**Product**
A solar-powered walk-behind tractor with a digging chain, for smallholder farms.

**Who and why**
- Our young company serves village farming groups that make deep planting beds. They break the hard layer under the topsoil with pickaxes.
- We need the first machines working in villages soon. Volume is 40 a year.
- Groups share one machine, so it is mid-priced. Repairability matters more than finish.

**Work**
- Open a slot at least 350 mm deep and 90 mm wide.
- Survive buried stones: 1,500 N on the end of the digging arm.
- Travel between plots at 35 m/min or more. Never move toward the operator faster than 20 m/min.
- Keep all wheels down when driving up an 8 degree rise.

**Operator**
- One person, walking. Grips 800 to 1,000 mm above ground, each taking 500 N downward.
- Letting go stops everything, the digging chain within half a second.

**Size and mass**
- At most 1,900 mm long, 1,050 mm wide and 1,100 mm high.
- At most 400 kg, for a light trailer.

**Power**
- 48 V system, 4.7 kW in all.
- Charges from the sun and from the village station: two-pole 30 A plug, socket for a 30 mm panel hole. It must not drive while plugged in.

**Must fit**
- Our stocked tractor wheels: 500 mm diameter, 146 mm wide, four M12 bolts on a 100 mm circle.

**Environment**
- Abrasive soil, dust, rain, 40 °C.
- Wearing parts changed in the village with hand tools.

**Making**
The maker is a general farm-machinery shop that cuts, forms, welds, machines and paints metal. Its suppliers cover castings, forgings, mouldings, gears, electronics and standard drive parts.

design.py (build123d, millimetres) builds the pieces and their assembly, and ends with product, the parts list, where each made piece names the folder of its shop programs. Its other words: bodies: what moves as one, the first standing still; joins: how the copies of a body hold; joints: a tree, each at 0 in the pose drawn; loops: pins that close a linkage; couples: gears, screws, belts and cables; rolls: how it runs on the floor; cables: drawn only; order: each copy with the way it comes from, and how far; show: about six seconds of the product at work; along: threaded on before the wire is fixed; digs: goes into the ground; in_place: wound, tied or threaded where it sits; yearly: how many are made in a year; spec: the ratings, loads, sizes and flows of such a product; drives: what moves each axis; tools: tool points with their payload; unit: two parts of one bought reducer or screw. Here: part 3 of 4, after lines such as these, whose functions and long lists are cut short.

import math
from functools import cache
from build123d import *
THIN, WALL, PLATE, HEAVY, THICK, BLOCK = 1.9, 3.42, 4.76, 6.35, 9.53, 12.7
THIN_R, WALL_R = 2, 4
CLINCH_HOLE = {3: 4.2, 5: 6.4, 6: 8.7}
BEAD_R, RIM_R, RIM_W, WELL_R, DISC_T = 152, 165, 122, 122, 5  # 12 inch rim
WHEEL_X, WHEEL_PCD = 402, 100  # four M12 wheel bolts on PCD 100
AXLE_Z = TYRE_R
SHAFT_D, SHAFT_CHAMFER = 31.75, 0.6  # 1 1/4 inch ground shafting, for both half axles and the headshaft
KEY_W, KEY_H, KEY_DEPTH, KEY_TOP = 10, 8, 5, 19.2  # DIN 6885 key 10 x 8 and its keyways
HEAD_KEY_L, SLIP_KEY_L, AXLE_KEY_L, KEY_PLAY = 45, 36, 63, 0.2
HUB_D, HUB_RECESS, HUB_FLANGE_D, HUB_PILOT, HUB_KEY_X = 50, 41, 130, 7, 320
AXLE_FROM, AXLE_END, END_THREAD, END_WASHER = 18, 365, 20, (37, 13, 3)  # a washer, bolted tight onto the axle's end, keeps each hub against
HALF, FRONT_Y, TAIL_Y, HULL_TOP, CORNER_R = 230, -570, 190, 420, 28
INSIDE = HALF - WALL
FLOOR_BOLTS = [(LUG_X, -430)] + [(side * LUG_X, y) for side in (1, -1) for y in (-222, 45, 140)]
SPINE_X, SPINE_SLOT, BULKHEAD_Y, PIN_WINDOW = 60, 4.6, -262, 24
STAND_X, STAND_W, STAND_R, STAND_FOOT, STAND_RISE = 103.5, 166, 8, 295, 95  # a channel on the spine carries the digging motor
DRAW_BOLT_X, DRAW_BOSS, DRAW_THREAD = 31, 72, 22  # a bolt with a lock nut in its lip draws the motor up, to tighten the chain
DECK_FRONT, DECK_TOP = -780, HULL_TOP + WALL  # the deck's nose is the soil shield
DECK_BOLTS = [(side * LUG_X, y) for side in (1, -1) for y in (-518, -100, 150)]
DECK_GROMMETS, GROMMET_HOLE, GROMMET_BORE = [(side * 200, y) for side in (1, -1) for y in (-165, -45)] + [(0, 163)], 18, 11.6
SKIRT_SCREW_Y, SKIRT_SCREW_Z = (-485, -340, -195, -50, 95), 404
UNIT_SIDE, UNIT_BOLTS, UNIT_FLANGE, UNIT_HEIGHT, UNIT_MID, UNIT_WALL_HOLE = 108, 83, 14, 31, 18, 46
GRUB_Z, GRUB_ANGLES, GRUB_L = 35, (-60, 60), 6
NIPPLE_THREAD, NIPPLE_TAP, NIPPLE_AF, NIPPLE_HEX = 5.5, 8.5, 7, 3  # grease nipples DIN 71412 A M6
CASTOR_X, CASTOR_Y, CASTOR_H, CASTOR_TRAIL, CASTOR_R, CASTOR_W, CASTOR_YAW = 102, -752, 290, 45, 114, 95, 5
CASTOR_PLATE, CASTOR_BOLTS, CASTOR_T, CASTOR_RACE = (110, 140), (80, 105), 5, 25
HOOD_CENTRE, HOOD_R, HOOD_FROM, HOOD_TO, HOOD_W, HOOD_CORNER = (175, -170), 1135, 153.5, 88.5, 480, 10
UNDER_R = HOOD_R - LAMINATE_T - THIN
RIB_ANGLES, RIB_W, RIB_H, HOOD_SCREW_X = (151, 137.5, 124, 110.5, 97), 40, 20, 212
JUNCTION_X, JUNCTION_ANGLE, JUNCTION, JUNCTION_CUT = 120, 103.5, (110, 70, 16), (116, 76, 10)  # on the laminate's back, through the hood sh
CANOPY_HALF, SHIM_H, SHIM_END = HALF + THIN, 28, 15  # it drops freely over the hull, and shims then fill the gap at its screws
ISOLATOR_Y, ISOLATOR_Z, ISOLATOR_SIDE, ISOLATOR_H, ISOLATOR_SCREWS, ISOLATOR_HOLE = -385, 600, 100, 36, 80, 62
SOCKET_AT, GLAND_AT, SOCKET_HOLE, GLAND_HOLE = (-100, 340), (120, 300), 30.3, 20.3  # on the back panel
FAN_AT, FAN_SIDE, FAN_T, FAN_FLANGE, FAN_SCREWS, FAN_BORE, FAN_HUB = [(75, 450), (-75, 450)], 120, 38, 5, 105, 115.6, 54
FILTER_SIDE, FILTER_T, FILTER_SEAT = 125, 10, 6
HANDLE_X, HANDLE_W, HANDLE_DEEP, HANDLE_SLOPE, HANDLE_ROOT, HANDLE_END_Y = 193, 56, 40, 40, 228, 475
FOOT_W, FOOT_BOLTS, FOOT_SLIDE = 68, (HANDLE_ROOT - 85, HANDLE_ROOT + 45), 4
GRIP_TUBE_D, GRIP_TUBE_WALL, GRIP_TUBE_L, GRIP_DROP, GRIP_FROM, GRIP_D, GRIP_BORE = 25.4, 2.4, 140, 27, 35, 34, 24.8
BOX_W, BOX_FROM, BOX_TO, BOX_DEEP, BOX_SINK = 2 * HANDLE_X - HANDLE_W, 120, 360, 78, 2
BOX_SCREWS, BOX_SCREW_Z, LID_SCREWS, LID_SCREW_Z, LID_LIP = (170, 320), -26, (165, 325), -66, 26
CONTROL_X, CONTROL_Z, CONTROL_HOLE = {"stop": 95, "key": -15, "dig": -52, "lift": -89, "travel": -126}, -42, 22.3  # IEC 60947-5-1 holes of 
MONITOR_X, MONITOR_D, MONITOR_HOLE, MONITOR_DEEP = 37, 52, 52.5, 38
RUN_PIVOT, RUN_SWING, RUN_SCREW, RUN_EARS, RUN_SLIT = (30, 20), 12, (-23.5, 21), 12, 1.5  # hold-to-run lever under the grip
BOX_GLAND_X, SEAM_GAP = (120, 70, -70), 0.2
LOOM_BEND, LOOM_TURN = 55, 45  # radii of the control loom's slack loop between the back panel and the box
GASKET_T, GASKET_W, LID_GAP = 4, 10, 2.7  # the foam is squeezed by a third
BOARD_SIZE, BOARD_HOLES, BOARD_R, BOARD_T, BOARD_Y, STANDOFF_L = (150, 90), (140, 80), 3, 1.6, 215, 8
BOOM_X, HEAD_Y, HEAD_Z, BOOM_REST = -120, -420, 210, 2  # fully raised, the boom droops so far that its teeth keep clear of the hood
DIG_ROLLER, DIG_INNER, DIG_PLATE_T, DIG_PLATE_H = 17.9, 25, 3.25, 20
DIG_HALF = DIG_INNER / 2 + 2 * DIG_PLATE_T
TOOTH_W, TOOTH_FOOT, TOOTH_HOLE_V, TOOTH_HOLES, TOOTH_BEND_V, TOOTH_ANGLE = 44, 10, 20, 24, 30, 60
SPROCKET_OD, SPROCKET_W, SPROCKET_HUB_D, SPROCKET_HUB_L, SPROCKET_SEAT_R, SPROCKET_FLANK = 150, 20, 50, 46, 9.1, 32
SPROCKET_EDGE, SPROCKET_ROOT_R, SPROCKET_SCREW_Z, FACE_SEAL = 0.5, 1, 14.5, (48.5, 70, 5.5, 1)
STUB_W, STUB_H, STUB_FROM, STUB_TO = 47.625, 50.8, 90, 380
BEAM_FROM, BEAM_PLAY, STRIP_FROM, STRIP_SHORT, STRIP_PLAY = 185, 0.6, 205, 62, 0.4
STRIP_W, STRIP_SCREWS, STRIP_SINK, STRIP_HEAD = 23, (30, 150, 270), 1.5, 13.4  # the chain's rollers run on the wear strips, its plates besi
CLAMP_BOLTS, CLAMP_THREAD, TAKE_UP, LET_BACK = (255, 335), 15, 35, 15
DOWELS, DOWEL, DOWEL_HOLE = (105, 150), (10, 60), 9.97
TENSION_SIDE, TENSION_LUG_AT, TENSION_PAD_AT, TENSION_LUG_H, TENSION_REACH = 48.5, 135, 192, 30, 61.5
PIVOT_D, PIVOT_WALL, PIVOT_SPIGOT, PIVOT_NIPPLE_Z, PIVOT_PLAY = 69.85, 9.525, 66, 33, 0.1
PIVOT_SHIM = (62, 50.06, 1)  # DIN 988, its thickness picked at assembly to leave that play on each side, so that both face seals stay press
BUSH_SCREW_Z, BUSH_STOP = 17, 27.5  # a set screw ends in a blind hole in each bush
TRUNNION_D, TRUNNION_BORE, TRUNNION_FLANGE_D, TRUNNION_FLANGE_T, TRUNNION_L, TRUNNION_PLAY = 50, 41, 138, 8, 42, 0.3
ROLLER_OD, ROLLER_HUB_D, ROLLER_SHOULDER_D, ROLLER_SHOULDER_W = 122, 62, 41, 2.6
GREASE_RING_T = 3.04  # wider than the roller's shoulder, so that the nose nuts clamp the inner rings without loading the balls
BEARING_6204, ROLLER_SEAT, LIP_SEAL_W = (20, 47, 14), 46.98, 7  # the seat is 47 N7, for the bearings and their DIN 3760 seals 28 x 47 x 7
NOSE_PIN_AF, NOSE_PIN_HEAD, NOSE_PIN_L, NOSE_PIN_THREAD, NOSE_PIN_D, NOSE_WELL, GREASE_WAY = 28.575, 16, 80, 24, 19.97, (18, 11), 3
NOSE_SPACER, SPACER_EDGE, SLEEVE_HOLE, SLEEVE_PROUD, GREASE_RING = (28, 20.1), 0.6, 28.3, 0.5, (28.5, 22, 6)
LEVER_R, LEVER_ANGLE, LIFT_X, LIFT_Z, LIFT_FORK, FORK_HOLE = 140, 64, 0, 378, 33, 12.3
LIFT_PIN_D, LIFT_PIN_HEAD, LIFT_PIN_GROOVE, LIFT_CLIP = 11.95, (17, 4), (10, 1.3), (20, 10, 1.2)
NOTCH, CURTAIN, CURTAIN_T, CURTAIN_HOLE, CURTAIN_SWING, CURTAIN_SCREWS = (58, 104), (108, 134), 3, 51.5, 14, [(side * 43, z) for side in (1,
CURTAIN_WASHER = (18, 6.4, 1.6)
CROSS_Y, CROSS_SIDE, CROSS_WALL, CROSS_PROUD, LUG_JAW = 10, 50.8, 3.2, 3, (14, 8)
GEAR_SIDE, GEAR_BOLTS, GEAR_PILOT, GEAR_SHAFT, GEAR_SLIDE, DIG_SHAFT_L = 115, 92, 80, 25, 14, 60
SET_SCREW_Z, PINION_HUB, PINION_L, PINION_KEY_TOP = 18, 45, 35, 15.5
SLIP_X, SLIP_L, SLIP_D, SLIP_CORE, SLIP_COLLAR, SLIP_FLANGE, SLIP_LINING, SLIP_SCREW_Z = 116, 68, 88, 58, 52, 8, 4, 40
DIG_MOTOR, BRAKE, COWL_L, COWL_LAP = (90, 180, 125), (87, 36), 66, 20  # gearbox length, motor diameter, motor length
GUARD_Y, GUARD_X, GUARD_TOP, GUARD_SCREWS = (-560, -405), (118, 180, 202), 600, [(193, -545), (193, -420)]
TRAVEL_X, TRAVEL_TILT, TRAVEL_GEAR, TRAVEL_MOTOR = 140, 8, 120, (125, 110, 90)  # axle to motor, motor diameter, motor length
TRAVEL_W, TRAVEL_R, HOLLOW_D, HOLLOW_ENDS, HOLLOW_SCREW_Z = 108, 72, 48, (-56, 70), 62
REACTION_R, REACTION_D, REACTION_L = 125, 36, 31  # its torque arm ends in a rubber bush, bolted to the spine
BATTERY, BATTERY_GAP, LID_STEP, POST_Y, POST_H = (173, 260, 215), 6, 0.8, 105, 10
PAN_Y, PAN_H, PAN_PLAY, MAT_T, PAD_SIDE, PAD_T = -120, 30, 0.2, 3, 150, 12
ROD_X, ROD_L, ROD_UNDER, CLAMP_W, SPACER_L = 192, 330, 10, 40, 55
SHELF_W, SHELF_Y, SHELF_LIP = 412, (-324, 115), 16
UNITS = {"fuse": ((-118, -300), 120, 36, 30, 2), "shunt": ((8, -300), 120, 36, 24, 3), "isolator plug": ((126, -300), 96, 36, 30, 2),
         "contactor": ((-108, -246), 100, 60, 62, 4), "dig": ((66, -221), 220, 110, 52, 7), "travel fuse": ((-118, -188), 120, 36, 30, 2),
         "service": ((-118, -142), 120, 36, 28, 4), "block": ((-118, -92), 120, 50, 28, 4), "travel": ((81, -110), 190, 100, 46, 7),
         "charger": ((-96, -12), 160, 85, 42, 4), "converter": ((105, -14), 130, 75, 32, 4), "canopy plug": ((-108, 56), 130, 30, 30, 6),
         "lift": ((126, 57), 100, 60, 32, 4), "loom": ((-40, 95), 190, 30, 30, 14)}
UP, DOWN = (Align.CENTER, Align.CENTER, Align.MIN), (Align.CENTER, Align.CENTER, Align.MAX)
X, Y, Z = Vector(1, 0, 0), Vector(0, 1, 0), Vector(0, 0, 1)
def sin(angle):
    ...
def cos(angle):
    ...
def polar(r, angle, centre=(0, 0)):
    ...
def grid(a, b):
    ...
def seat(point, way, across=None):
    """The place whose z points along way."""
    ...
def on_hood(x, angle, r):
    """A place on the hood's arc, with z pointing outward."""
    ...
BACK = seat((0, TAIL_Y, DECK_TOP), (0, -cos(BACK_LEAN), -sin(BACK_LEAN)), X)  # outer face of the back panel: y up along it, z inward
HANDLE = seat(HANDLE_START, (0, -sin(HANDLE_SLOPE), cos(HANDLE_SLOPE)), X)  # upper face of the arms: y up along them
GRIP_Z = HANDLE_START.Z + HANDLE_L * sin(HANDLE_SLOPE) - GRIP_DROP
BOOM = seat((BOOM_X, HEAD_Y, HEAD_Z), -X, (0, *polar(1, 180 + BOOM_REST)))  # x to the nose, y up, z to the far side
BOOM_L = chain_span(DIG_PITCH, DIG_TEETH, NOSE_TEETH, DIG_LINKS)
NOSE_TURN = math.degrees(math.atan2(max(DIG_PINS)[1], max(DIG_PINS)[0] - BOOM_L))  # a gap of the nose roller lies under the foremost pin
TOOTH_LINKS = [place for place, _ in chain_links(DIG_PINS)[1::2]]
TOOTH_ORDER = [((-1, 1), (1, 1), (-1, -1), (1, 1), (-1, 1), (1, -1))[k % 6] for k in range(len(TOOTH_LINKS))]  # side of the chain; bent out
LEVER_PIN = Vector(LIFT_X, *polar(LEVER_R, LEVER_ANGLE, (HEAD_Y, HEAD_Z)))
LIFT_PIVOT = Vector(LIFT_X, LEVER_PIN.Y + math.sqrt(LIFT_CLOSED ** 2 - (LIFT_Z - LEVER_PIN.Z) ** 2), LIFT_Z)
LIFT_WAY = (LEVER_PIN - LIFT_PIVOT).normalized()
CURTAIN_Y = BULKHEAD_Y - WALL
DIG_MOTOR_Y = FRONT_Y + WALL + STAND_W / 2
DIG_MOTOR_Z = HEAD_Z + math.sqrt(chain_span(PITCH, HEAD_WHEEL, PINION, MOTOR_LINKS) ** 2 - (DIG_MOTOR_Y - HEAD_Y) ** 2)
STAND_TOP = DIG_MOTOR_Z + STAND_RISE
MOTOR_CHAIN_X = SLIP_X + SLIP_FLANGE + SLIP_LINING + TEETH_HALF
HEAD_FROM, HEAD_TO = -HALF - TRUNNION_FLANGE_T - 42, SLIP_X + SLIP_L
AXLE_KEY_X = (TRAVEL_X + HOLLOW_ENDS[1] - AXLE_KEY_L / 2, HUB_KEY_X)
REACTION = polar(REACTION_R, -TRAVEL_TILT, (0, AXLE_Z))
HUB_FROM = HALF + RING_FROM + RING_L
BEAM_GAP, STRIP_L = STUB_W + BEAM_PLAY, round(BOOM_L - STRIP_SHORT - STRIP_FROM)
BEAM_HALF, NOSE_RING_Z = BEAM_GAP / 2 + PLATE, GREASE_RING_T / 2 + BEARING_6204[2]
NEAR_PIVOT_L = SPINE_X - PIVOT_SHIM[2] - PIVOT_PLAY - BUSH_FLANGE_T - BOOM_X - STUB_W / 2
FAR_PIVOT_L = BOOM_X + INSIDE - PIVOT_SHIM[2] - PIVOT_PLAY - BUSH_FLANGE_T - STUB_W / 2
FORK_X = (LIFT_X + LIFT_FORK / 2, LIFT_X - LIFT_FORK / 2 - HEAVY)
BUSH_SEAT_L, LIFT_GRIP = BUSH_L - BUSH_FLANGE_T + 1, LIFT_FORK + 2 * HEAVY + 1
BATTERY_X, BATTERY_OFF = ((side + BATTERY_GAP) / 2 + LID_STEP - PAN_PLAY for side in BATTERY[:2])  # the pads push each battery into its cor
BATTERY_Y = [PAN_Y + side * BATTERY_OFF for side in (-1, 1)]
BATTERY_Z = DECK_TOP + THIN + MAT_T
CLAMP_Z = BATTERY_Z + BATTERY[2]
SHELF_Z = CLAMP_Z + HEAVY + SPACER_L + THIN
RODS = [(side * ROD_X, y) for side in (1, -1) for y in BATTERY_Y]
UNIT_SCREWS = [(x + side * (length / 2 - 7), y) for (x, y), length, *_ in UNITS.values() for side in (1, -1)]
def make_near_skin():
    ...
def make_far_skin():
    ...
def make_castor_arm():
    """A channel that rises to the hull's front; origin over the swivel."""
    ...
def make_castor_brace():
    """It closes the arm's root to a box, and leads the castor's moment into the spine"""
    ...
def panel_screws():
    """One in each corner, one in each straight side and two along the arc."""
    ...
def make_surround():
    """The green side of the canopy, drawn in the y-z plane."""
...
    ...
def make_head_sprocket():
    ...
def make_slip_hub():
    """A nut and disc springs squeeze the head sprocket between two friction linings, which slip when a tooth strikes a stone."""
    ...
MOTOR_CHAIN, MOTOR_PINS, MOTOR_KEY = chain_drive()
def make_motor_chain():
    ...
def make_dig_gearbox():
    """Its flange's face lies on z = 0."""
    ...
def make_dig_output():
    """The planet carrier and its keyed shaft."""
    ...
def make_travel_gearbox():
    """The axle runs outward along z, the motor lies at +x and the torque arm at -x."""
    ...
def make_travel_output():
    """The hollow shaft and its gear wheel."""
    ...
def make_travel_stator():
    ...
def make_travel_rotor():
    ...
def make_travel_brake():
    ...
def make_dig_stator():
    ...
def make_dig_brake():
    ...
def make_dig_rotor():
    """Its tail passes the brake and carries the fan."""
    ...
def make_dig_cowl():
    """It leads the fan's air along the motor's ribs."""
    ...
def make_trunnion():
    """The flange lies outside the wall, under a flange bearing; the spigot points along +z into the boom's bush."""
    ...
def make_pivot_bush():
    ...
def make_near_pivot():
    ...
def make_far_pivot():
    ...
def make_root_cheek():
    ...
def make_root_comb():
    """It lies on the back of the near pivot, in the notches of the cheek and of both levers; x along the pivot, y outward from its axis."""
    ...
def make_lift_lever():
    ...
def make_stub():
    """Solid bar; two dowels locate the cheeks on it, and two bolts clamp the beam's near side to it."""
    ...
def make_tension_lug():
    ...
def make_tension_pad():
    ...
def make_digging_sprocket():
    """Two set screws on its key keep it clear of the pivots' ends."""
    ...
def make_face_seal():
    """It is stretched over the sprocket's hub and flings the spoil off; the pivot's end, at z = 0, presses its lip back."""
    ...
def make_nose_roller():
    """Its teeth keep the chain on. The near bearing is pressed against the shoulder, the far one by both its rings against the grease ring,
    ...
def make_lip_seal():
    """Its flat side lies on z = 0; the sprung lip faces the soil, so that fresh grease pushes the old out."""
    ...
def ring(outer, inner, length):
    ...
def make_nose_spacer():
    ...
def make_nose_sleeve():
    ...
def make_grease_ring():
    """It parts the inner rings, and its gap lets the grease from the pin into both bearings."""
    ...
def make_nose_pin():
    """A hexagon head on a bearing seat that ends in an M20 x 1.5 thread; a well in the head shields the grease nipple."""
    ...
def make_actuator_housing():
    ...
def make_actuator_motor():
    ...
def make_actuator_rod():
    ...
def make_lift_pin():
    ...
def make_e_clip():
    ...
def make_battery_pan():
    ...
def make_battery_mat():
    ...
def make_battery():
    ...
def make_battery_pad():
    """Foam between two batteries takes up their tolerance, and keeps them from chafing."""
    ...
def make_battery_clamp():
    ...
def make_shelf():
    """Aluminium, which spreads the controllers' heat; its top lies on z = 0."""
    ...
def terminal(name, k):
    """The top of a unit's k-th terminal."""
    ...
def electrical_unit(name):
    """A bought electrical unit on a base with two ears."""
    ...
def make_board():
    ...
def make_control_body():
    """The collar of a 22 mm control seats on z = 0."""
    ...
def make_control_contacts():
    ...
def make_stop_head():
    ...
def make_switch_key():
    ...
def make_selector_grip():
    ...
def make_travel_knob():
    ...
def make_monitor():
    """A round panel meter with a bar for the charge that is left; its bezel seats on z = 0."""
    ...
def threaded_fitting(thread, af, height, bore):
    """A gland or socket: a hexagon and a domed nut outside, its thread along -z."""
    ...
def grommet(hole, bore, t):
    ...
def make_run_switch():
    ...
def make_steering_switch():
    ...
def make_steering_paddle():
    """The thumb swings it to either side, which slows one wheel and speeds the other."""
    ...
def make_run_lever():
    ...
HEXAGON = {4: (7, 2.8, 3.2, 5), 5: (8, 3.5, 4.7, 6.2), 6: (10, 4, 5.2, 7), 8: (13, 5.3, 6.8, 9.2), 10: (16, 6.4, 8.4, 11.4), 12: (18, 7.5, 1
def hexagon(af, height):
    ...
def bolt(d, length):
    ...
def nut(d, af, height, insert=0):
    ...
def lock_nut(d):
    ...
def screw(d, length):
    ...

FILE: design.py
def make_strip_screw():
    with BuildPart() as piece:
        revolve(turned([(0, -16), (2.4, -16), (3, -15.4), (3, 3 - STRIP_HEAD / 2), (STRIP_HEAD / 2, 0), (0, 0)]), Axis.Z)
        with BuildSketch():
            RegularPolygon(2, 6, major_radius=False)
        extrude(amount=-2.5, mode=Mode.SUBTRACT)
    return piece.part


def make_grease_nipple():
    head = [(3, 0), (2.45, 1.4), (2.45, 2.8), (3.25, 3.8), (3.25, 4.9), (1.6, 7.5), (1, 7.5), (1, 7), (0, 7), (0, 0)]
    with BuildPart() as nipple:
        Cylinder(6 / 2, NIPPLE_THREAD, align=DOWN)
        chamfer(nipple.edges().group_by(Axis.Z)[0], 0.6)
        add(hexagon(NIPPLE_AF, NIPPLE_HEX), rotation=(0, 0, 30))
        revolve(turned([(r, NIPPLE_HEX + z) for r, z in head]), Axis.Z)
        with Locations((0, 0, NIPPLE_HEX + 6.6)):
            Sphere(0.9)  # the ball that closes it
        with Locations((0, 0, NIPPLE_HEX)):
            Cylinder(1.25, NIPPLE_THREAD + NIPPLE_HEX, align=DOWN, mode=Mode.SUBTRACT)
    return nipple.part


def make_root_dowel():
    with BuildPart() as pin:
        Cylinder(DOWEL[0] / 2, DOWEL[1], align=UP)
        chamfer(pin.edges().filter_by(GeomType.CIRCLE), 0.6)
    return pin.part


def grub_screw(length):
    with BuildPart() as piece:
        Cylinder(6 / 2, length, align=DOWN)
        chamfer(piece.edges().group_by(Axis.Z)[0], 0.6)
        with BuildSketch():
            RegularPolygon(1.5, 6, major_radius=False)
        extrude(amount=-2.3, mode=Mode.SUBTRACT)
    return piece.part


def clinch_nut(d, body, height):
    with BuildPart() as piece:
        Cylinder(body / 2, height, align=UP)
        Cylinder(CLINCH_HOLE[d] / 2, 0.9, align=DOWN)
        Cylinder(d / 2, 3 * height, mode=Mode.SUBTRACT)
    return piece.part


def make_standoff():
    """Blind, so that no water comes through the face of the box."""
    with BuildPart() as post:
        Cylinder(CLINCH_HOLE[3] / 2, STANDOFF_L, align=UP)
        with Locations((0, 0, STANDOFF_L)):
            Cylinder(3 / 2, STANDOFF_L - 2, align=DOWN, mode=Mode.SUBTRACT)
    return post.part


def parallel_key(length):
    with BuildPart() as key:
        with BuildSketch(Plane.YZ.offset(SHAFT_D / 2 - KEY_DEPTH)):
            SlotOverall(length, KEY_W, rotation=90)
        extrude(amount=KEY_H)
    return key.part


def make_slip_key():
    """Square-ended, because it is pushed in from the shaft's end."""
    with BuildPart() as key:
        with Locations((SHAFT_D / 2 - KEY_DEPTH, 0, 0)):
            Box(KEY_H, KEY_W, SLIP_KEY_L, align=(Align.MIN, Align.CENTER, Align.MAX))
    return key.part


def make_tie_rod():
    with BuildPart() as rod:
        Cylinder(4, ROD_L, align=DOWN)
    return rod.part


# ---------------------------------------------------------------- where the pieces go

SIDES = (1, -1)
FLIP = Rot(180, 0, 0)


def across(x, y=0, z=0):
    """The place of a piece that is drawn in the y-z plane."""
    return seat((x, y, z), X, Y)


def on_shaft(x, y, z, side=1):
    """A place on a shaft along x, with the keyway up."""
    return seat((x, y, z), X * side, Z)


def each(places, points, z=0):
    return [place * Pos(x, y, z) for place in places for x, y in points]


CASTOR = Pos(CASTOR_X, CASTOR_Y, CASTOR_H)
FORK = CASTOR * Rot(0, 0, CASTOR_YAW)
CASTOR_WHEEL = FORK * seat((-CASTOR_TRAIL, 0, CASTOR_R - CASTOR_H), Y)
WHEELS = [on_shaft(side * WHEEL_X, 0, AXLE_Z, side) for side in SIDES]
AXLES = [on_shaft(0, 0, AXLE_Z, side) for side in SIDES]
TRUNNION_SEATS = [on_shaft(SPINE_X + HEAVY, HEAD_Y, HEAD_Z), on_shaft(-HALF, HEAD_Y, HEAD_Z, -1)]
BEARINGS = [place * Pos(0, 0, HALF) for place in AXLES] + [TRUNNION_SEATS[1] * Pos(0, 0, TRUNNION_FLANGE_T)]  # outside the hull
SEALED = [place * Pos(0, 0, SPINE_X) * FLIP for place in AXLES] + [TRUNNION_SEATS[0] * Pos(0, 0, TRUNNION_FLANGE_T)]  # inside it
BEARING_GRIPS = (WALL, WALL, TRUNNION_FLANGE_T + WALL, HEAVY, HEAVY, TRUNNION_FLANGE_T + HEAVY)
GRUB_SCREWS = [place * seat((*polar(SHAFT_D / 2 + GRUB_L, a), GRUB_Z), polar(1, a)) for place in BEARINGS + SEALED for a in GRUB_ANGLES]
AXLE_ENDS = [place * Pos(0, 0, AXLE_END) for place in AXLES]
FLOOR_SEATS = [on_floor(x, y) for x, y in FLOOR_BOLTS]
TRAVEL_WAY, TRAVEL_UP = Vector(0, -cos(TRAVEL_TILT), sin(TRAVEL_TILT)), Vector(0, sin(TRAVEL_TILT), cos(TRAVEL_TILT))
HOLLOWS = [place * Pos(0, 0, TRAVEL_X) for place in AXLES]
TRAVEL_GEARS = [seat(place.position, X * side, TRAVEL_WAY) for place, side in zip(HOLLOWS, SIDES)]
TRAVEL_MOTORS = [seat(place.position, -TRAVEL_WAY, TRAVEL_UP) for place in HOLLOWS]
REACTIONS = [seat((side * SPINE_X, *REACTION), X * side) for side in SIDES]
DIG_DRIVE = on_shaft(STAND_X, DIG_MOTOR_Y, DIG_MOTOR_Z)
DRAW_BOLT = Pos(STAND_X - DRAW_BOLT_X, DIG_MOTOR_Y, STAND_TOP)
DIG_OUTPUT = seat(DIG_DRIVE.position, X, MOTOR_KEY)
DIG_PINION = DIG_OUTPUT * Pos(0, 0, MOTOR_CHAIN_X - STAND_X)
SLIP_HUB, SPROCKET = on_shaft(MOTOR_CHAIN_X, HEAD_Y, HEAD_Z), on_shaft(BOOM_X, HEAD_Y, HEAD_Z)
ON_KEY = SHAFT_D / 2 - KEY_DEPTH + KEY_H
SET_SCREWS = [place * seat((top + 8, 0, z), X) for place, top, z in (
    *[(place, ON_KEY, HOLLOW_SCREW_Z) for place in HOLLOWS], (DIG_PINION, PINION_KEY_TOP, SET_SCREW_Z), (SLIP_HUB, ON_KEY, SLIP_SCREW_Z),
    *[(SPROCKET, ON_KEY, side * SPROCKET_SCREW_Z) for side in SIDES])]
PIVOTS = [BOOM * FLIP * Pos(0, 0, STUB_W / 2), BOOM * Pos(0, 0, STUB_W / 2)]
PIVOT_TUBES = [place * Rot(0, 0, 90 * side) for place, side in zip(PIVOTS, SIDES)]  # their nipples point down
BUSH_SCREWS = [place * seat((BUSH_STOP + 8, 0, length - BUSH_SCREW_Z), X) for place, length in zip(PIVOT_TUBES, (NEAR_PIVOT_L, FAR_PIVOT_L))]
COMB = seat((0, HEAD_Y, HEAD_Z), (0, *polar(1, 90 + BOOM_REST)), X) * Pos(0, 0, -HEAVY / 2)
SLIDER = BOOM * Pos(0, 0, BEAM_PLAY / 2)  # the beam's near side lies on the stub
FLANGES = [SLIDER * seat((STRIP_FROM, side * (STUB_H / 2 + STRIP_PLAY), 0), Y * side, X) for side in SIDES]
NOSE = SLIDER * Pos(BOOM_L, 0, 0)
NOSE_SIDES = [NOSE * FLIP, NOSE]
NOSE_ROLLER = NOSE * Pos(0, 0, (ROLLER_SHOULDER_W - GREASE_RING_T) / 2)
NIPPLES = [*[place * seat((PIVOT_D / 2, 0, PIVOT_NIPPLE_Z), X) for place in PIVOT_TUBES], NOSE_SIDES[0] * Pos(0, 0, BEAM_HALF + NOSE_PIN_HEAD - NOSE_WELL[1])]
TENSION = BOOM * seat((0, 0, -TENSION_SIDE), X, Z)  # z along the tension screw
LIFT = seat(LIFT_PIVOT, LIFT_WAY, LIFT_WAY.cross(X))  # its motor hangs below
LIFT_PINS = [seat(point - X * (LIFT_FORK / 2 + HEAVY), -X, -Z) for point in (LIFT_PIVOT, LEVER_PIN)]
TOOTH_SEATS = [BOOM * place * seat((u, TOOTH_HOLE_V, side * DIG_HALF), Z * side, X) for place, (side, _) in zip(TOOTH_LINKS, TOOTH_ORDER) for u in (-TOOTH_HOLES / 2, TOOTH_HOLES / 2)]
CURTAIN_SEATS = [seat((x, CURTAIN_Y - CURTAIN_T, z), -Y) for x, z in CURTAIN_SCREWS]

BATTERIES = [Pos(side * BATTERY_X, y, BATTERY_Z) for side in SIDES for y in BATTERY_Y]
PADS = [BATTERIES[k] * seat(out * (size / 2 - LID_STEP) + Z * (PAN_H + PAD_SIDE) / 2, out, Z) for k, side in ((0, 1), (3, -1)) for out, size in zip((X * -side, Y * side), BATTERY)]
SKIRT_SEATS = [seat((side * (CANOPY_HALF + THIN), y, SKIRT_SCREW_Z), X * side) for side in SIDES for y in SKIRT_SCREW_Y]
PANEL_SEATS = [seat((side * CANOPY_HALF, y, z), X * side) for side in SIDES for y, z in panel_screws()]
HOOD_SEATS = [on_hood(side * HOOD_SCREW_X, angle, HOOD_R) for angle in RIB_ANGLES for side in SIDES]
RIB_R = math.sqrt(UNDER_R ** 2 - (RIB_W / 2 - THIN - THIN_R) ** 2)
ISOLATOR = across(CANOPY_HALF + 2 * THIN, ISOLATOR_Y, ISOLATOR_Z)
FEET = [BACK * Pos(side * HANDLE_X, 0, -HEAVY) for side in SIDES]
GRIPS = [seat((side * HANDLE_X, HANDLE_END_Y, GRIP_Z), Y, X) for side in SIDES]
CONTROLS = [HANDLE * seat((x, BOX_TO, CONTROL_Z), Y, X) for x in CONTROL_X.values()]
BOX_SEATS = [HANDLE * seat((side * (BOX_W / 2 - THIN), y, BOX_SCREW_Z), -X * side) for side in SIDES for y in BOX_SCREWS]
LID_SEATS = [HANDLE * seat((side * (BOX_W / 2 + THIN), y, LID_SCREW_Z), X * side) for side in SIDES for y in LID_SCREWS]
BOARD = HANDLE * Pos(0, BOARD_Y, -BOX_SINK - STANDOFF_L) * FLIP
GLANDS = [BACK * Pos(*GLAND_AT) * FLIP, *[HANDLE * seat((x, BOX_FROM, CONTROL_Z), -Y) for x in BOX_GLAND_X]]
SOCKET = BACK * Pos(*SOCKET_AT) * FLIP
FILTERS = [BACK * Pos(*at) * FLIP for at in FAN_AT]
FANS = [place * Pos(0, 0, -PLATE - FAN_T) for place in FILTERS]
BAR_SWITCHES = [GRIPS[0], GRIPS[1] * Rot(0, 0, 180)]
MONITOR = HANDLE * seat((MONITOR_X, BOX_TO, CONTROL_Z), Y, X)

if __name__ == "__main__":
    deck_lug, lift_lug, surround, rib = make_deck_lug(), make_lift_lug(), make_surround(), make_rib()
    hub_sleeve, hub_flange, tyre, rim, disc = make_hub_sleeve(), make_hub_flange(), make_tyre(), make_rim(), make_wheel_disc()
    housing, sealed_housing, outer_ring, inner_ring, set_screw = make_unit_housing(), make_sealed_housing(), make_unit_outer_ring(), make_unit_inner_ring(), grub_screw(8)
    axle, axle_key, travel_gearbox, travel_output = make_axle(), parallel_key(AXLE_KEY_L), make_travel_gearbox(), make_travel_output()
    travel_stator, travel_rotor, travel_brake = make_travel_stator(), make_travel_rotor(), make_travel_brake()
    trunnion, bush, cheek, lever, lift_pin, e_clip = make_trunnion(), make_pivot_bush(), make_root_cheek(), make_lift_lever(), make_lift_pin(), make_e_clip()
    beam_flange, wear_strip, strip_screw, right_tooth, left_tooth = make_beam_flange(), make_wear_strip(), make_strip_screw(), make_right_tooth(), make_left_tooth()
    dowel, face_seal, lip_seal, nipple = make_root_dowel(), make_face_seal(), make_lip_seal(), make_grease_nipple()
    shim, fan_frame, fan_rotor, fan_filter = make_skirt_shim(), make_fan_frame(), make_fan_rotor(), make_fan_filter()
    battery, clamp, tie_rod, spacer, deck_grommet = make_battery(), make_battery_clamp(), make_tie_rod(), ring(16, 8.4, SPACER_L), grommet(GROMMET_HOLE, GROMMET_BORE, WALL)
    arm, foot, cap, grip_tube, grip = make_handle_arm(), make_handle_foot(), make_handle_cap(), make_grip_tube(), make_grip()
    control, contacts, control_nut, selector = make_control_body(), make_control_contacts(), ring(29, 22, 6), make_selector_grip()
    gland, gland_nut, standoff = threaded_fitting(20, 24, 26, 12), nut(20, 26, 6), make_standoff()
    nose_inner, nose_outer = ring(28.6, BEARING_6204[0], BEARING_6204[2]), ring(BEARING_6204[1], 28.7, BEARING_6204[2])
    m8x12, m8x16, m8x20, m10x20, m10x25, m10x35, m10x45, m12x20, m12x55 = (bolt(*size) for size in ((8, 12), (8, 16), (8, 20), (10, 20), (10, 25), (10, 35), (10, 45), (12, 20), (12, 55)))
    m3x6, m4x25, m5x10, m5x12, m5x20, m6x10, m6x12, m6x16 = (screw(*size) for size in ((3, 6), (4, 25), (5, 10), (5, 12), (5, 20), (6, 10), (6, 12), (6, 16)))
    lock5, lock8, lock10, nut8, clinch5, clinch6 = lock_nut(5), lock_nut(8), lock_nut(10), nut(8, 13, 6.8), clinch_nut(5, 8.7, 2), clinch_nut(6, 11, 4)
    washer10, end_washer, curtain_washer = ring(20, 10.5, 2), ring(*END_WASHER), ring(*CURTAIN_WASHER)
    grub, lock4, lock6, lock12, nose_nut, hub_cap, pad = grub_screw(GRUB_L), lock_nut(4), lock_nut(6), lock_nut(12), nut(20, 30, 10), make_hub_cap(), make_battery_pad()
    assembly = Compound(children=[
        across(SPINE_X) * make_spine(),  # Spine-1
        across(-SPINE_X - HEAVY) * make_far_spine(),  # Far spine-1
        across(STAND_X, DIG_MOTOR_Y) * make_motor_stand(),  # Motor stand-1
        seat((0, BULKHEAD_Y, 0), -Y, X) * make_bulkhead(),  # Bulkhead-1
        seat((0, TAIL_Y, 0), -Y, X) * make_tail_wall(),  # Tail wall-1
        Location() * make_near_skin(),  # Near skin-1
        Location() * make_far_skin(),  # Far skin-1
        across(-INSIDE, CROSS_Y + CROSS_SIDE / 2, LIFT_Z) * make_cross_tube(),  # Cross tube-1
        *[across(x, LIFT_PIVOT.Y, LIFT_Z) * lift_lug for x in FORK_X],  # Lift lug
        *[seat((x, y, HULL_TOP - THICK), Z, X * x) * deck_lug for x, y in DECK_BOLTS],  # Deck lug
        *[place * Pos(0, 0, THIN) * deck_lug for place in FLOOR_SEATS],  # Floor lug
        Location() * make_floor(),  # Floor-1
        *[place * FLIP * m8x12 for place in FLOOR_SEATS],  # Floor bolt
        CASTOR * make_castor_arm(),  # Castor arm-1
        CASTOR * make_castor_brace(),  # Castor brace-1
        CASTOR * make_castor_plate(),  # Castor plate-1
        FORK * make_castor_fork(),  # Castor fork-1
        CASTOR_WHEEL * make_castor_rim(),  # Castor rim-1
        CASTOR_WHEEL * make_castor_tyre(),  # Castor tyre-1
        *[place * m10x25 for place in each([CASTOR], grid(*CASTOR_BOLTS), WALL)],  # Castor bolt
        *[place * FLIP * lock10 for place in each([CASTOR], grid(*CASTOR_BOLTS), -CASTOR_T)],  # Castor nut
        *[place * axle for place in AXLES],  # Axle
        *[place * Pos(0, 0, x) * axle_key for place in AXLES for x in AXLE_KEY_X],  # Axle key
        *[place * housing for place in BEARINGS],  # Bearing housing
        *[place * outer_ring for place in BEARINGS],  # Bearing outer ring
        *[place * inner_ring for place in BEARINGS],  # Bearing inner ring
        *[place * sealed_housing for place in SEALED],  # Sealed housing
        *[place * outer_ring for place in SEALED],  # Sealed outer ring
        *[place * inner_ring for place in SEALED],  # Sealed inner ring
        *[place * grub for place in GRUB_SCREWS],  # Grub screw
        *[place * m10x35 for place in each(BEARINGS[:2] + SEALED[:2], grid(UNIT_BOLTS, UNIT_BOLTS), UNIT_FLANGE)],  # Axle bearing bolt
        *[place * m10x45 for place in each(BEARINGS[2:] + SEALED[2:], grid(UNIT_BOLTS, UNIT_BOLTS), UNIT_FLANGE)],  # Head bearing bolt
        *[place * FLIP * lock10 for unit, t in zip(BEARINGS + SEALED, BEARING_GRIPS) for place in each([unit], grid(UNIT_BOLTS, UNIT_BOLTS), -t)],  # Bearing nut
        *[place * Pos(0, 0, HUB_FROM - WHEEL_X) * hub_sleeve for place in WHEELS],  # Hub sleeve
        *[place * Pos(0, 0, -BLOCK) * hub_flange for place in WHEELS],  # Hub flange
        *[place * end_washer for place in AXLE_ENDS],  # End washer
        *[place * Pos(0, 0, END_WASHER[2]) * m12x20 for place in AXLE_ENDS],  # End bolt
        *[place * Pos(0, 0, HUB_PILOT) * hub_cap for place in WHEELS],  # Hub cap
        *[place * disc for place in WHEELS],  # Wheel disc
        *[place * rim for place in WHEELS],  # Rim
        *[on_shaft(side * WHEEL_X, 0, AXLE_Z) * tyre for side in SIDES],  # Tyre
        *[place * m12x20 for place in each(WHEELS, [polar(WHEEL_PCD / 2, 45 + 90 * k) for k in range(4)], DISC_T)],  # Wheel bolt
        *[place * travel_gearbox for place in TRAVEL_GEARS],  # Travel gearbox
        *[place * travel_stator for place in TRAVEL_MOTORS],  # Travel stator
        *[place * travel_rotor for place in TRAVEL_MOTORS],  # Travel rotor
        *[place * travel_brake for place in TRAVEL_MOTORS],  # Travel brake
        *[place * travel_output for place in HOLLOWS],  # Travel output
        *[place * Pos(0, 0, HEAVY + REACTION_L) * m12x55 for place in REACTIONS],  # Torque arm bolt
        *[place * FLIP * lock12 for place in REACTIONS],  # Torque arm nut
        DIG_DRIVE * make_dig_gearbox(),  # Dig gearbox-1
        DIG_DRIVE * make_dig_stator(),  # Dig stator-1
        DIG_DRIVE * make_dig_rotor(),  # Dig rotor-1
        DIG_DRIVE * make_dig_brake(),  # Dig brake-1
        DIG_DRIVE * make_dig_cowl(),  # Dig cowl-1
        DIG_OUTPUT * make_dig_output(),  # Dig output-1
        *[place * washer10 for place in each([DIG_DRIVE], grid(GEAR_BOLTS, GEAR_BOLTS), HEAVY)],  # Motor washer
        *[place * m10x20 for place in each([DIG_DRIVE], grid(GEAR_BOLTS, GEAR_BOLTS), HEAVY + 2)],  # Motor bolt
        DRAW_BOLT * m10x35,  # Draw bolt-1
        DRAW_BOLT * Pos(0, 0, -HEAVY) * FLIP * nut(10, 16, 8.4),  # Draw nut-1
        DIG_PINION * make_pinion(),  # Pinion-1
        *[place * set_screw for place in SET_SCREWS],  # Set screw
        MOTOR_CHAIN * make_motor_chain(),  # Motor chain-1
        on_shaft(0, HEAD_Y, HEAD_Z) * make_headshaft(),  # Headshaft-1
        SPROCKET * parallel_key(HEAD_KEY_L),  # Head key-1
        on_shaft(HEAD_TO, HEAD_Y, HEAD_Z) * make_slip_key(),  # Slip key-1
        SLIP_HUB * make_slip_hub(),  # Slip hub-1
        SLIP_HUB * make_head_sprocket(),  # Head sprocket-1
        SPROCKET * make_digging_sprocket(),  # Digging sprocket-1
        *[place * face_seal for place in PIVOTS],  # Face seal
        *[place * FLIP * trunnion for place in TRUNNION_SEATS],  # Trunnion
        PIVOT_TUBES[0] * make_near_pivot(),  # Near pivot-1
        PIVOT_TUBES[1] * make_far_pivot(),  # Far pivot-1
        *[place * Pos(0, 0, length) * bush for place, length in zip(PIVOT_TUBES, (NEAR_PIVOT_L, FAR_PIVOT_L))],  # Pivot bush
        *[place * set_screw for place in BUSH_SCREWS],  # Bush screw
        *[place * FLIP * Pos(0, 0, wall) * ring(*PIVOT_SHIM) for place, wall in zip(TRUNNION_SEATS, (HEAVY, WALL))],  # Pivot shim
        *[place * cheek for place in PIVOTS],  # Root cheek
        *[across(x, HEAD_Y, HEAD_Z) * Rot(0, 0, LEVER_ANGLE) * lever for x in FORK_X],  # Lift lever
        COMB * make_root_comb(),  # Root comb-1
        BOOM * make_stub(),  # Stub-1
        *[BOOM * Pos(x, 0, -DOWEL[1] / 2) * dowel for x in DOWELS],  # Root dowel
        TENSION * Pos(0, 0, TENSION_LUG_AT) * make_tension_lug(),  # Tension lug-1
        TENSION * Pos(0, 0, TENSION_PAD_AT) * make_tension_pad(),  # Tension pad-1
        TENSION * Pos(0, 0, TENSION_PAD_AT - HEXAGON[12][1]) * bolt(12, 100),  # Tension screw-1
        TENSION * Pos(0, 0, TENSION_LUG_AT + BLOCK) * nut(12, 18, 10.8),  # Tension nut-1
        SLIDER * Pos(0, 0, -BEAM_HALF) * make_beam_side(),  # Beam side-1
        SLIDER * Pos(0, 0, BEAM_GAP / 2) * make_far_beam_side(),  # Far beam side-1
        *[place * beam_flange for place in FLANGES],  # Beam flange
        *[place * Pos(0, 0, HEAVY) * wear_strip for place in FLANGES],  # Wear strip
        *[place * strip_screw for place in each(FLANGES, [(x, 0) for x in STRIP_SCREWS], HEAVY + BLOCK - STRIP_SINK)],  # Strip screw
        *[SLIDER * Pos(x, 0, -BEAM_HALF) * FLIP * washer10 for x in CLAMP_BOLTS],  # Clamp washer
        *[SLIDER * Pos(x, 0, -BEAM_HALF - 2) * FLIP * m10x20 for x in CLAMP_BOLTS],  # Clamp bolt
        NOSE_ROLLER * Rot(0, 0, NOSE_TURN) * make_nose_roller(),  # Nose roller-1
        *[place * Pos(0, 0, GREASE_RING_T / 2) * nose_inner for place in NOSE_SIDES],  # Nose inner ring
        *[place * Pos(0, 0, GREASE_RING_T / 2) * nose_outer for place in NOSE_SIDES],  # Nose outer ring
        *[place * Pos(0, 0, SPROCKET_HUB_L / 2 - LIP_SEAL_W) * lip_seal for place in (NOSE_ROLLER * FLIP, NOSE_ROLLER)],  # Nose seal
        NOSE * Pos(0, 0, -GREASE_RING_T / 2) * make_grease_ring(),  # Grease ring-1
        NOSE_SIDES[0] * Pos(0, 0, NOSE_RING_Z) * make_nose_spacer(),  # Nose spacer-1
        NOSE_SIDES[1] * Pos(0, 0, NOSE_RING_Z) * make_nose_sleeve(),  # Nose sleeve-1
        NOSE_SIDES[0] * Pos(0, 0, BEAM_HALF) * make_nose_pin(),  # Nose pin-1
        *[NOSE * Pos(0, 0, BEAM_HALF + SLEEVE_PROUD + z) * nose_nut for z in (0, 10)],  # Nose nut
        *[place * nipple for place in NIPPLES],  # Grease nipple
        BOOM * make_digging_chain(),  # Digging chain-1
        *[place * right_tooth for place in tooth_places(1)],  # Right tooth
        *[place * left_tooth for place in tooth_places(-1)],  # Left tooth
        *[place * Pos(0, 0, PLATE) * m8x20 for place in TOOTH_SEATS],  # Tooth bolt
        *[place * Pos(0, 0, -DIG_PLATE_T) * FLIP * lock8 for place in TOOTH_SEATS],  # Tooth nut
        LIFT * make_actuator_housing(),  # Actuator housing-1
        LIFT * make_actuator_motor(),  # Actuator motor-1
        LIFT * make_actuator_rod(),  # Actuator rod-1
        seat((0, CURTAIN_Y, 0), -Y, X) * make_soil_curtain(),  # Soil curtain-1
        *[place * Pos(0, 0, -CURTAIN_T - WALL) * FLIP * clinch6 for place in CURTAIN_SEATS],  # Curtain clinch nut
        *[place * curtain_washer for place in CURTAIN_SEATS],  # Curtain washer
        *[place * Pos(0, 0, CURTAIN_WASHER[2]) * m6x12 for place in CURTAIN_SEATS],  # Curtain screw
        *[place * lift_pin for place in LIFT_PINS],  # Lift pin
        *[place * Pos(0, 0, -LIFT_GRIP - (LIFT_PIN_GROOVE[1] + LIFT_CLIP[2]) / 2) * e_clip for place in LIFT_PINS],  # Lift clip
        Pos(0, 0, HULL_TOP) * make_deck(),  # Deck-1
        *[Pos(x, y, DECK_TOP) * m8x16 for x, y in DECK_BOLTS],  # Deck bolt
        *[Pos(x, y, HULL_TOP) * deck_grommet for x, y in DECK_GROMMETS],  # Deck grommet
        Location() * make_chain_guard(),  # Chain guard-1
        *[Pos(x, y, HULL_TOP) * FLIP * clinch6 for x, y in GUARD_SCREWS],  # Guard clinch nut
        *[Pos(x, y, DECK_TOP + THIN) * m6x10 for x, y in GUARD_SCREWS],  # Guard screw
        Pos(0, PAN_Y, DECK_TOP) * make_battery_pan(),  # Battery pan-1
        Pos(0, PAN_Y, DECK_TOP + THIN) * make_battery_mat(),  # Battery mat-1
        *[place * battery for place in BATTERIES],  # Battery
        *[place * pad for place in PADS],  # Battery pad
        *[Pos(x, y, HULL_TOP - ROD_UNDER + ROD_L) * tie_rod for x, y in RODS],  # Tie rod
        *[Pos(x, y, z) * nut8 for z in (HULL_TOP - 6.8, DECK_TOP) for x, y in RODS],  # Rod nut
        *[Pos(0, y, CLAMP_Z) * clamp for y in BATTERY_Y],  # Battery clamp
        *[Pos(x, y, CLAMP_Z + HEAVY) * spacer for x, y in RODS],  # Shelf spacer
        Pos(0, 0, SHELF_Z) * make_shelf(),  # Shelf-1
        *[Pos(x, y, SHELF_Z) * lock8 for x, y in RODS],  # Shelf nut
        Pos(*UNITS["fuse"][0], SHELF_Z) * electrical_unit("fuse"),  # Main fuse-1
        Pos(*UNITS["shunt"][0], SHELF_Z) * electrical_unit("shunt"),  # Shunt-1
        Pos(*UNITS["contactor"][0], SHELF_Z) * electrical_unit("contactor"),  # Contactor-1
        Pos(*UNITS["dig"][0], SHELF_Z) * electrical_unit("dig"),  # Dig controller-1
        Pos(*UNITS["travel"][0], SHELF_Z) * electrical_unit("travel"),  # Travel controller-1
        Pos(*UNITS["converter"][0], SHELF_Z) * electrical_unit("converter"),  # Converter-1
        Pos(*UNITS["charger"][0], SHELF_Z) * electrical_unit("charger"),  # Solar charger-1
        Pos(*UNITS["block"][0], SHELF_Z) * electrical_unit("block"),  # Fuse block-1
        Pos(*UNITS["travel fuse"][0], SHELF_Z) * electrical_unit("travel fuse"),  # Travel fuse-1
        Pos(*UNITS["loom"][0], SHELF_Z) * electrical_unit("loom"),  # Loom connector-1
        Pos(*UNITS["lift"][0], SHELF_Z) * electrical_unit("lift"),  # Lift controller-1
        Pos(*UNITS["service"][0], SHELF_Z) * electrical_unit("service"),  # Service fuses-1
        Pos(*UNITS["isolator plug"][0], SHELF_Z) * electrical_unit("isolator plug"),  # Isolator plug-1
        Pos(*UNITS["canopy plug"][0], SHELF_Z) * electrical_unit("canopy plug"),  # Canopy plug-1
        *[Pos(x, y, SHELF_Z - THIN) * FLIP * clinch5 for x, y in UNIT_SCREWS],  # Shelf clinch nut
        *[Pos(x, y, SHELF_Z + 4) * m5x10 for x, y in UNIT_SCREWS],  # Unit screw
        *[across(x) * surround for x in (CANOPY_HALF, -CANOPY_HALF - THIN)],  # Surround
        *[across(x) * shim for x in (HALF, -CANOPY_HALF)],  # Skirt shim
        *[on_hood(0, angle, RIB_R) * FLIP * rib for angle in RIB_ANGLES],  # Rib
        BACK * make_back_panel(),  # Back panel-1
        *[place * fan_frame for place in FANS],  # Fan frame
        *[place * fan_rotor for place in FANS],  # Fan rotor
        *[place * fan_filter for place in FILTERS],  # Fan filter
        *[place * m4x25 for place in each(FILTERS, grid(FAN_SCREWS, FAN_SCREWS), FILTER_SEAT)],  # Fan screw
        *[place * FLIP * lock4 for place in each(FILTERS, grid(FAN_SCREWS, FAN_SCREWS), -PLATE - FAN_FLANGE)],  # Fan nut
        *[place * Pos(0, 0, -2 * THIN - WALL) * FLIP * clinch6 for place in SKIRT_SEATS],  # Skirt clinch nut
        *[place * m6x12 for place in SKIRT_SEATS],  # Skirt screw
        across(CANOPY_HALF + THIN) * make_near_panel(),  # Near panel-1
        across(-CANOPY_HALF - 2 * THIN) * make_far_panel(),  # Far panel-1
        *[place * FLIP * clinch6 for place in PANEL_SEATS],  # Panel clinch nut
        *[place * Pos(0, 0, 2 * THIN) * m6x10 for place in PANEL_SEATS],  # Panel screw
        Location() * make_hood_sheet(),  # Hood sheet-1
        Location() * make_laminate(),  # Solar laminate-1
        Location() * make_junction_box(),  # Junction box-1
        *[place * Pos(0, 0, RIB_R - THIN - HOOD_R) * FLIP * clinch5 for place in HOOD_SEATS],  # Rib clinch nut
        *[place * m5x12 for place in HOOD_SEATS],  # Hood screw
        ISOLATOR * make_isolator_body(),  # Isolator-1
        ISOLATOR * make_isolator_handle(),  # Isolator handle-1
        *[place * m5x20 for place in each([ISOLATOR], grid(ISOLATOR_SCREWS, ISOLATOR_SCREWS), 8)],  # Isolator screw
        *[place * FLIP * lock5 for place in each([ISOLATOR], grid(ISOLATOR_SCREWS, ISOLATOR_SCREWS), -THIN)],  # Isolator nut
        SOCKET * threaded_fitting(30, 40, 28, 0),  # Charging socket-1
        SOCKET * Pos(0, 0, -PLATE) * FLIP * nut(30, 36, 6),  # Socket nut-1
        *[place * gland for place in GLANDS],  # Gland
        *[place * Pos(0, 0, -t) * FLIP * gland_nut for place, t in zip(GLANDS, (PLATE, THIN, THIN, THIN))],  # Gland nut
        *[place * foot for place in FEET],  # Handle foot
        *[HANDLE * Pos(side * HANDLE_X, 0, 0) * arm for side in SIDES],  # Handle arm
        *[place * cap for place in GRIPS],  # Handle cap
        *[place * grip_tube for place in GRIPS],  # Grip tube
        *[place * Pos(0, 0, GRIP_FROM) * grip for place in GRIPS],  # Grip
        *[place * FLIP * m10x25 for place in each(FEET, [(0, y) for y in FOOT_BOLTS])],  # Handle bolt
        *[place * lock10 for place in each(FEET, [(0, y) for y in FOOT_BOLTS], HEAVY + PLATE)],  # Handle nut
        GRIPS[0] * make_run_switch(),  # Run switch-1

        GRIPS[0] * make_run_lever(),  # Run lever-1
        BAR_SWITCHES[1] * make_steering_switch(),  # Steering switch-1
        BAR_SWITCHES[1] * make_steering_paddle(),  # Steering paddle-1
        *[place * seat((RUN_EARS / 2, *RUN_SCREW), X) * m5x12 for place in BAR_SWITCHES],  # Run switch screw
        HANDLE * make_control_box(),  # Control box-1
        HANDLE * make_box_lid(),  # Box lid-1
        HANDLE * Pos(0, (BOX_FROM + BOX_TO) / 2, -BOX_SINK - BOX_DEEP - LID_GAP) * make_lid_gasket(),  # Lid gasket-1
        *[place * m6x16 for place in BOX_SEATS],  # Box screw
        *[place * Pos(0, 0, -THIN - WALL) * FLIP * lock6 for place in BOX_SEATS],  # Box nut
        *[place * Pos(0, 0, -2 * THIN) * FLIP * clinch5 for place in LID_SEATS],  # Lid clinch nut
        *[place * m5x10 for place in LID_SEATS],  # Lid screw
        BOARD * make_board(),  # Control board-1
        *[place * standoff for place in each([BOARD], grid(*BOARD_HOLES), -STANDOFF_L)],  # Standoff
        *[place * m3x6 for place in each([BOARD], grid(*BOARD_HOLES), BOARD_T)],  # Board screw
        MONITOR * make_monitor(),  # Battery monitor-1
        MONITOR * Pos(0, 0, -THIN - 8) * ring(MONITOR_D + 10, MONITOR_D, 8),  # Monitor nut-1
        CONTROLS[0] * control,  # Stop body-1
        CONTROLS[1] * control,  # Key switch body-1
        *[place * control for place in CONTROLS[2:4]],  # Selector body
        CONTROLS[4] * control,  # Speed control body-1
        CONTROLS[0] * contacts,  # Stop contacts-1
        CONTROLS[1] * contacts,  # Key switch contacts-1
        *[place * contacts for place in CONTROLS[2:4]],  # Selector contacts
        CONTROLS[4] * contacts,  # Speed control track-1
        *[place * Pos(0, 0, -THIN - 6) * control_nut for place in CONTROLS],  # Control nut
        CONTROLS[0] * make_stop_head(),  # Stop head-1
        CONTROLS[1] * make_switch_key(),  # Switch key-1
        *[place * selector for place in CONTROLS[2:4]],  # Selector grip
        CONTROLS[4] * make_travel_knob(),  # Speed knob-1
    ])


# ---------------------------------------------------------------- the product

def copies(name, first, last=None):
    """Name-1 to Name-first, or Name-first to Name-last."""
    return [f"{name}-{k}" for k in (range(1, first + 1) if last is None else range(first, last + 1))]


def made(folder, material="mild steel S235", finish="#14651f paint", *threads):
    return {"folder": folder, "material": material, "finish": finish, **({"threads": list(threads)} if threads else {})}


def bought(name, material, finish, grams, *threads):
    return {"bought": name, "material": material, "finish": finish, "grams": grams, **({"threads": list(threads)} if threads else {})}


def thread(male, d, pitch, start, end):
    return {"male": male, "d": d, "pitch": pitch, "from": start, "to": end}


def way(place, axis=Z):
    """A direction of that place, in the product."""
    return tuple((place * Pos(axis)).position - place.position)


def hinge(name, on, place, span=None, axis=Z, **more):
    return {"name": name, "type": "hinge", "on": on, "moves": name, "at": tuple(place.position), "axis": way(place, axis), **({"range": span} if span else {}), **more}


def put(names, source, travel=60):
    return {"put": [names] if isinstance(names, str) else names, "from": tuple(source), "travel": travel}


def put_along(names, *moves):
    return {"put": [names] if isinstance(names, str) else names, "path": [tuple(move) for move in moves]}


def group(name, first, *steps):
    return {"group": name, "steps": [{"put": [first] if isinstance(first, str) else first}, *steps]}


def joined(how, one, *others):
    return [[one, other, how] for other in others]


def cable(d, colour, *stations):
    """Stations are a point and the cable's direction there, on the frame unless a body is named first."""
    return {"d": d, "finish": f"{colour} rubber", "through": [[s[0] if len(s) > 2 else "frame", tuple(Vector(s[-2])), tuple(Vector(s[-1]).normalized())] for s in stations]}


def arch(d, colour, start, end, rise=45):
    """A lead that stands up from one terminal and comes down on another."""
    top = (start + end) / 2
    return cable(d, colour, (start, Z), ((top.X, top.Y, max(start.Z, end.Z) + rise), (end.X - start.X, end.Y - start.Y, 0)), (end, -Z))


def link(start, end):
    """A battery link lies flat on its two posts."""
    return cable(10, "black", (start + Z * 5, end - start), (end + Z * 5, end - start))


def post(battery, end):
    return (BATTERIES[battery] * Pos(0, end * POST_Y, BATTERY[2] + POST_H)).position


def spot(place, x=0, y=0, z=0):
    return (place * Pos(x, y, z)).position


def to_deck(grommet, dx=0, dy=0):
    """Up through a deck grommet and past the edge of the shelf."""
    x, y = DECK_GROMMETS[grommet]
    edge = math.copysign(SHELF_W / 2 + 12, x)
    return [((u + dx, y + dy, z), Z) for u, z in ((x, HULL_TOP - 14), (x, DECK_TOP + 20), (edge, SHELF_Z - 60), (edge, SHELF_Z + 15))]


def travel_leads(k, motor, sensors):
    """The phases, the Hall sensors' lead and the brake's lead of one travel motor; the first two end on those terminals of the controller."""
    (gear_l, d, length), place, side = TRAVEL_MOTOR, TRAVEL_MOTORS[k], SIDES[k]
    box, out = spot(place, d / 2 + 4, 0, -gear_l - length / 2), X * side
    return [cable(11, "orange", (box + out * 22, out), *to_deck(2 * k), ((side * 165, -158, SHELF_Z + 115), -out + Y * 0.2), (terminal("travel", motor), -Z)),
            cable(5, "grey", (box - TRAVEL_WAY * 25, -TRAVEL_WAY), *to_deck(2 * k + 1, 0, -2.8), ((side * 170, -70, SHELF_Z + 100), -out - Y * 0.5), (terminal("travel", sensors), -Z)),
            cable(4, "grey", (spot(place, BRAKE[0] / 2, 0, -gear_l - length - BRAKE[1] / 2), TRAVEL_UP), ((side * TRAVEL_X, -150, 375), Y), ((side * 180, -62, 368), Y + out),
                  *to_deck(2 * k + 1, 0, 2.8), ((side * 150, 20, SHELF_Z + 100), Y * 0.6 - out), (terminal("loom", (13, 0)[k]), -Z))]


STEEL, BLACK, ALLOY, ZINC = "steel", "black plastic", "aluminium 5052-H32", "zinc steel"
S355, C45, DARK = "structural steel S355", "steel C45", "blackened steel"
TRAVEL_UNIT = "brushless motor 48 V 0.7 kW 3200 rpm with helical-bevel gearbox 120:1 for 250 N m, hollow shaft 31.75, torque arm, Hall sensors and 24 V spring brake 4 N m"
DIG_UNIT = "fan-cooled brushless motor 48 V 3 kW 3000 rpm with planetary gearbox 7:1 on taper roller bearings for 6 kN at mid-shaft, Hall sensors, thermistor and 24 V spring brake 4 N m"
SLIP_UNIT = "friction slip hub 88 x 68, set to 300 N m, bore 31.75, keyway 10, with duplex sprocket 08B-2 of 30 teeth"
ACTUATOR = "electric linear actuator 24 V, 10000 N, 5 mm/s, stroke 150"
BEARING_UNIT = "flanged bearing unit UCF206-20, shaft 31.75, bolts 83 apart"
SEALED_UNIT = "flanged bearing unit UCF206-20, greased for life, shaft 31.75, bolts 83 apart"
CASTOR_UNIT = "heavy swivel castor, top plate 140 x 110, foam-filled wheel 9 x 3.50-4 on ball bearings, 320 kg"
FAN_UNIT, STEERING_UNIT = "axial fan 120 x 120 x 38, 24 V 6.7 W, 185 m3/h", "thumb paddle with sealed 10k potentiometer for a 25.4 bar, spring return to centre"
WHEEL_UNIT = "tractor wheel 12 inch with lugged pneumatic tyre 500 x 146, four bolts on PCD 100"
SOLAR_UNIT = "flexible solar laminate 24 V 100 W with junction box on its back"
ISOLATOR_UNIT, RUN_UNIT = "battery isolator switch 48 V 275 A", "hold-to-run lever switch 24 V 5 A for a 25.4 bar, spring return"
STOP_UNIT, KEY_UNIT = "emergency stop button 22 mm, 40 mm head, twist release, 2 NC", "weatherproof key switch for a 22 mm hole, off and on, 24 V 6 A"
SELECTOR_UNIT, SPEED_UNIT = "weatherproof selector switch for a 22 mm hole, three positions, 24 V 6 A", "panel potentiometer 22 mm, 10k, centre detent"
GEAR_THREADS = [*[thread(False, 10, 1.5, (x, y, 0), (x, y, -16)) for x, y in grid(GEAR_BOLTS, GEAR_BOLTS)],
                thread(False, 10, 1.5, (DRAW_BOSS, 0, -DRAW_BOLT_X), (DRAW_BOSS - DRAW_THREAD, 0, -DRAW_BOLT_X))]
GRUB_THREADS = [thread(False, 6, 1, (*polar(20.85, a), GRUB_Z), (*polar(SHAFT_D / 2, a), GRUB_Z)) for a in GRUB_ANGLES]
CLAMP_SCREW = thread(False, 5, 0.8, (-RUN_SLIT / 2, *RUN_SCREW), (-RUN_EARS / 2, *RUN_SCREW))
CONTROL_THREAD = thread(True, 22, 1.5, (0, 0, -13), (0, 0, -0.5))
TEETH = copies("Right tooth", len(tooth_places(1))) + copies("Left tooth", len(tooth_places(-1)))
TOOTH_BOLTS, TOOTH_NUTS = copies("Tooth bolt", len(TOOTH_SEATS)), copies("Tooth nut", len(TOOTH_SEATS))
ELECTRICS = ["Main fuse-1", "Shunt-1", "Contactor-1", "Dig controller-1", "Travel controller-1", "Converter-1", "Solar charger-1", "Fuse block-1", "Travel fuse-1", "Loom connector-1",
             "Lift controller-1", "Service fuses-1", "Isolator plug-1", "Canopy plug-1"]
BEAM = ["Beam side-1", "Far beam side-1", *copies("Beam flange", 2), *copies("Wear strip", 2), *copies("Strip screw", 6), "Tension pad-1",
        *copies("Nose inner ring", 2), "Grease ring-1", "Nose spacer-1", "Nose sleeve-1", "Nose pin-1", *copies("Nose nut", 2), "Grease nipple-3",
        *copies("Clamp washer", 2), *copies("Clamp bolt", 2), "Digging chain-1", *TEETH, *TOOTH_BOLTS, *TOOTH_NUTS]
ROLLER = ["Nose roller-1", *copies("Nose outer ring", 2), *copies("Nose seal", 2)]
CONTROL_BODIES = ["Stop body-1", "Key switch body-1", "Selector body-1", "Selector body-2", "Speed control body-1"]
CONTROL_HEADS = ["Stop head-1", "Switch key-1", "Selector grip-1", "Selector grip-2", "Speed knob-1"]
CONTROL_BLOCKS = ["Stop contacts-1", "Key switch contacts-1", "Selector contacts-1", "Selector contacts-2", "Speed control track-1"]
UP_ARM, OFF_ARM, INTO_BACK = Vector(way(HANDLE, Y)), Vector(way(HANDLE)), Vector(way(BACK))
LOOM = Vector(*UNITS["loom"][0], SHELF_Z + 20) + X * (UNITS["loom"][1] / 2 - 15)
LOOM_OUT, LOOM_BACK = (spot(gland, z=26 + LOOM_BEND) - X * LOOM_BEND for gland in GLANDS[:2])
JUNCTION_OUT = Vector(way(on_hood(JUNCTION_X, JUNCTION_ANGLE, HOOD_R)))
STUDS = [spot(ISOLATOR, x, 5, -20) for x in (16, -16)]
DIG_BOX = spot(DIG_DRIVE, DIG_MOTOR[1] / 2 + 10, 0, -DIG_MOTOR[0] - DIG_MOTOR[2] / 2)
LIFT_LEAD = DECK_GROMMETS[-1]


def hub_screw(hub, key_top, z):
    return thread(False, 6, 1, (hub / 2, 0, z), (key_top, 0, z))


def fours(name, k):
    return copies(name, 4 * k - 3, 4 * k)


def grubs(*units):
    return [f"Grub screw-{n}" for k in units for n in (2 * k - 1, 2 * k)]


def bearing_steps(k, bolts, source, *nut_path):
    """Flange bearing k of BEARINGS + SEALED comes to its seat; its bolts go in from its own side, and the nuts from behind."""
    inward, nuts = Vector(way((BEARINGS + SEALED)[k - 1], -Z)), fours("Bearing nut", k)
    kind, n = ("Bearing", k) if k < 4 else ("Sealed", k - 3)
    return [put_along([f"{kind} {part}-{n}" for part in ("housing", "outer ring", "inner ring")], *source),
            put(bolts, -inward, 48) if k < 4 else put_along(bolts, inward * -64, Z * -250),
            *([put_along(nuts, inward * 19, *nut_path)] if nut_path else [put(nuts[:2], inward, 20), put(nuts[2:], inward, 20)])]


def grub_steps(*units):
    return [put(name, way(GRUB_SCREWS[int(name.split("-")[1]) - 1]), 15) for name in grubs(*units)]


def axle_body(k):
    singles = ("Axle", "Travel output", "Set screw", "Bearing inner ring", "Sealed inner ring", "Hub sleeve", "Hub flange", "End washer", "End bolt", "Hub cap", "Wheel disc", "Rim", "Tyre")
    return [*[f"{name}-{k}" for name in singles], *copies("Axle key", 2 * k - 1, 2 * k), *grubs(k, k + 3), *fours("Wheel bolt", k)]


def axle_steps(k, out):
    """The geared motor is offered from below, and its half axle slides through it into the inner bearing. The axle is locked last, pushed in until its hub meets the outer bearing."""
    return [put([f"Travel {part}-{k}" for part in ("gearbox", "stator", "rotor", "brake", "output")], -Z, 220),
            group(f"axle {k}", f"Axle-{k}", put(f"Axle key-{2 * k - 1}", Z, 20)), put(f"@axle {k}", out, 230),
            *bearing_steps(k, fours("Axle bearing bolt", k), [out * 140], Y * -100, Z * 300),
            put(f"Torque arm bolt-{k}", out, 60), put(f"Torque arm nut-{k}", -out, 20),
            put(f"Axle key-{2 * k}", Z, 20), group(f"hub {k}", f"Hub sleeve-{k}", put(f"Hub flange-{k}", out, 30)), put(f"@hub {k}", out, 160),
            put(f"End washer-{k}", out, 80), put(f"End bolt-{k}", out, 90), *grub_steps(k, k + 3), put(f"Set screw-{k}", Z, 20)]
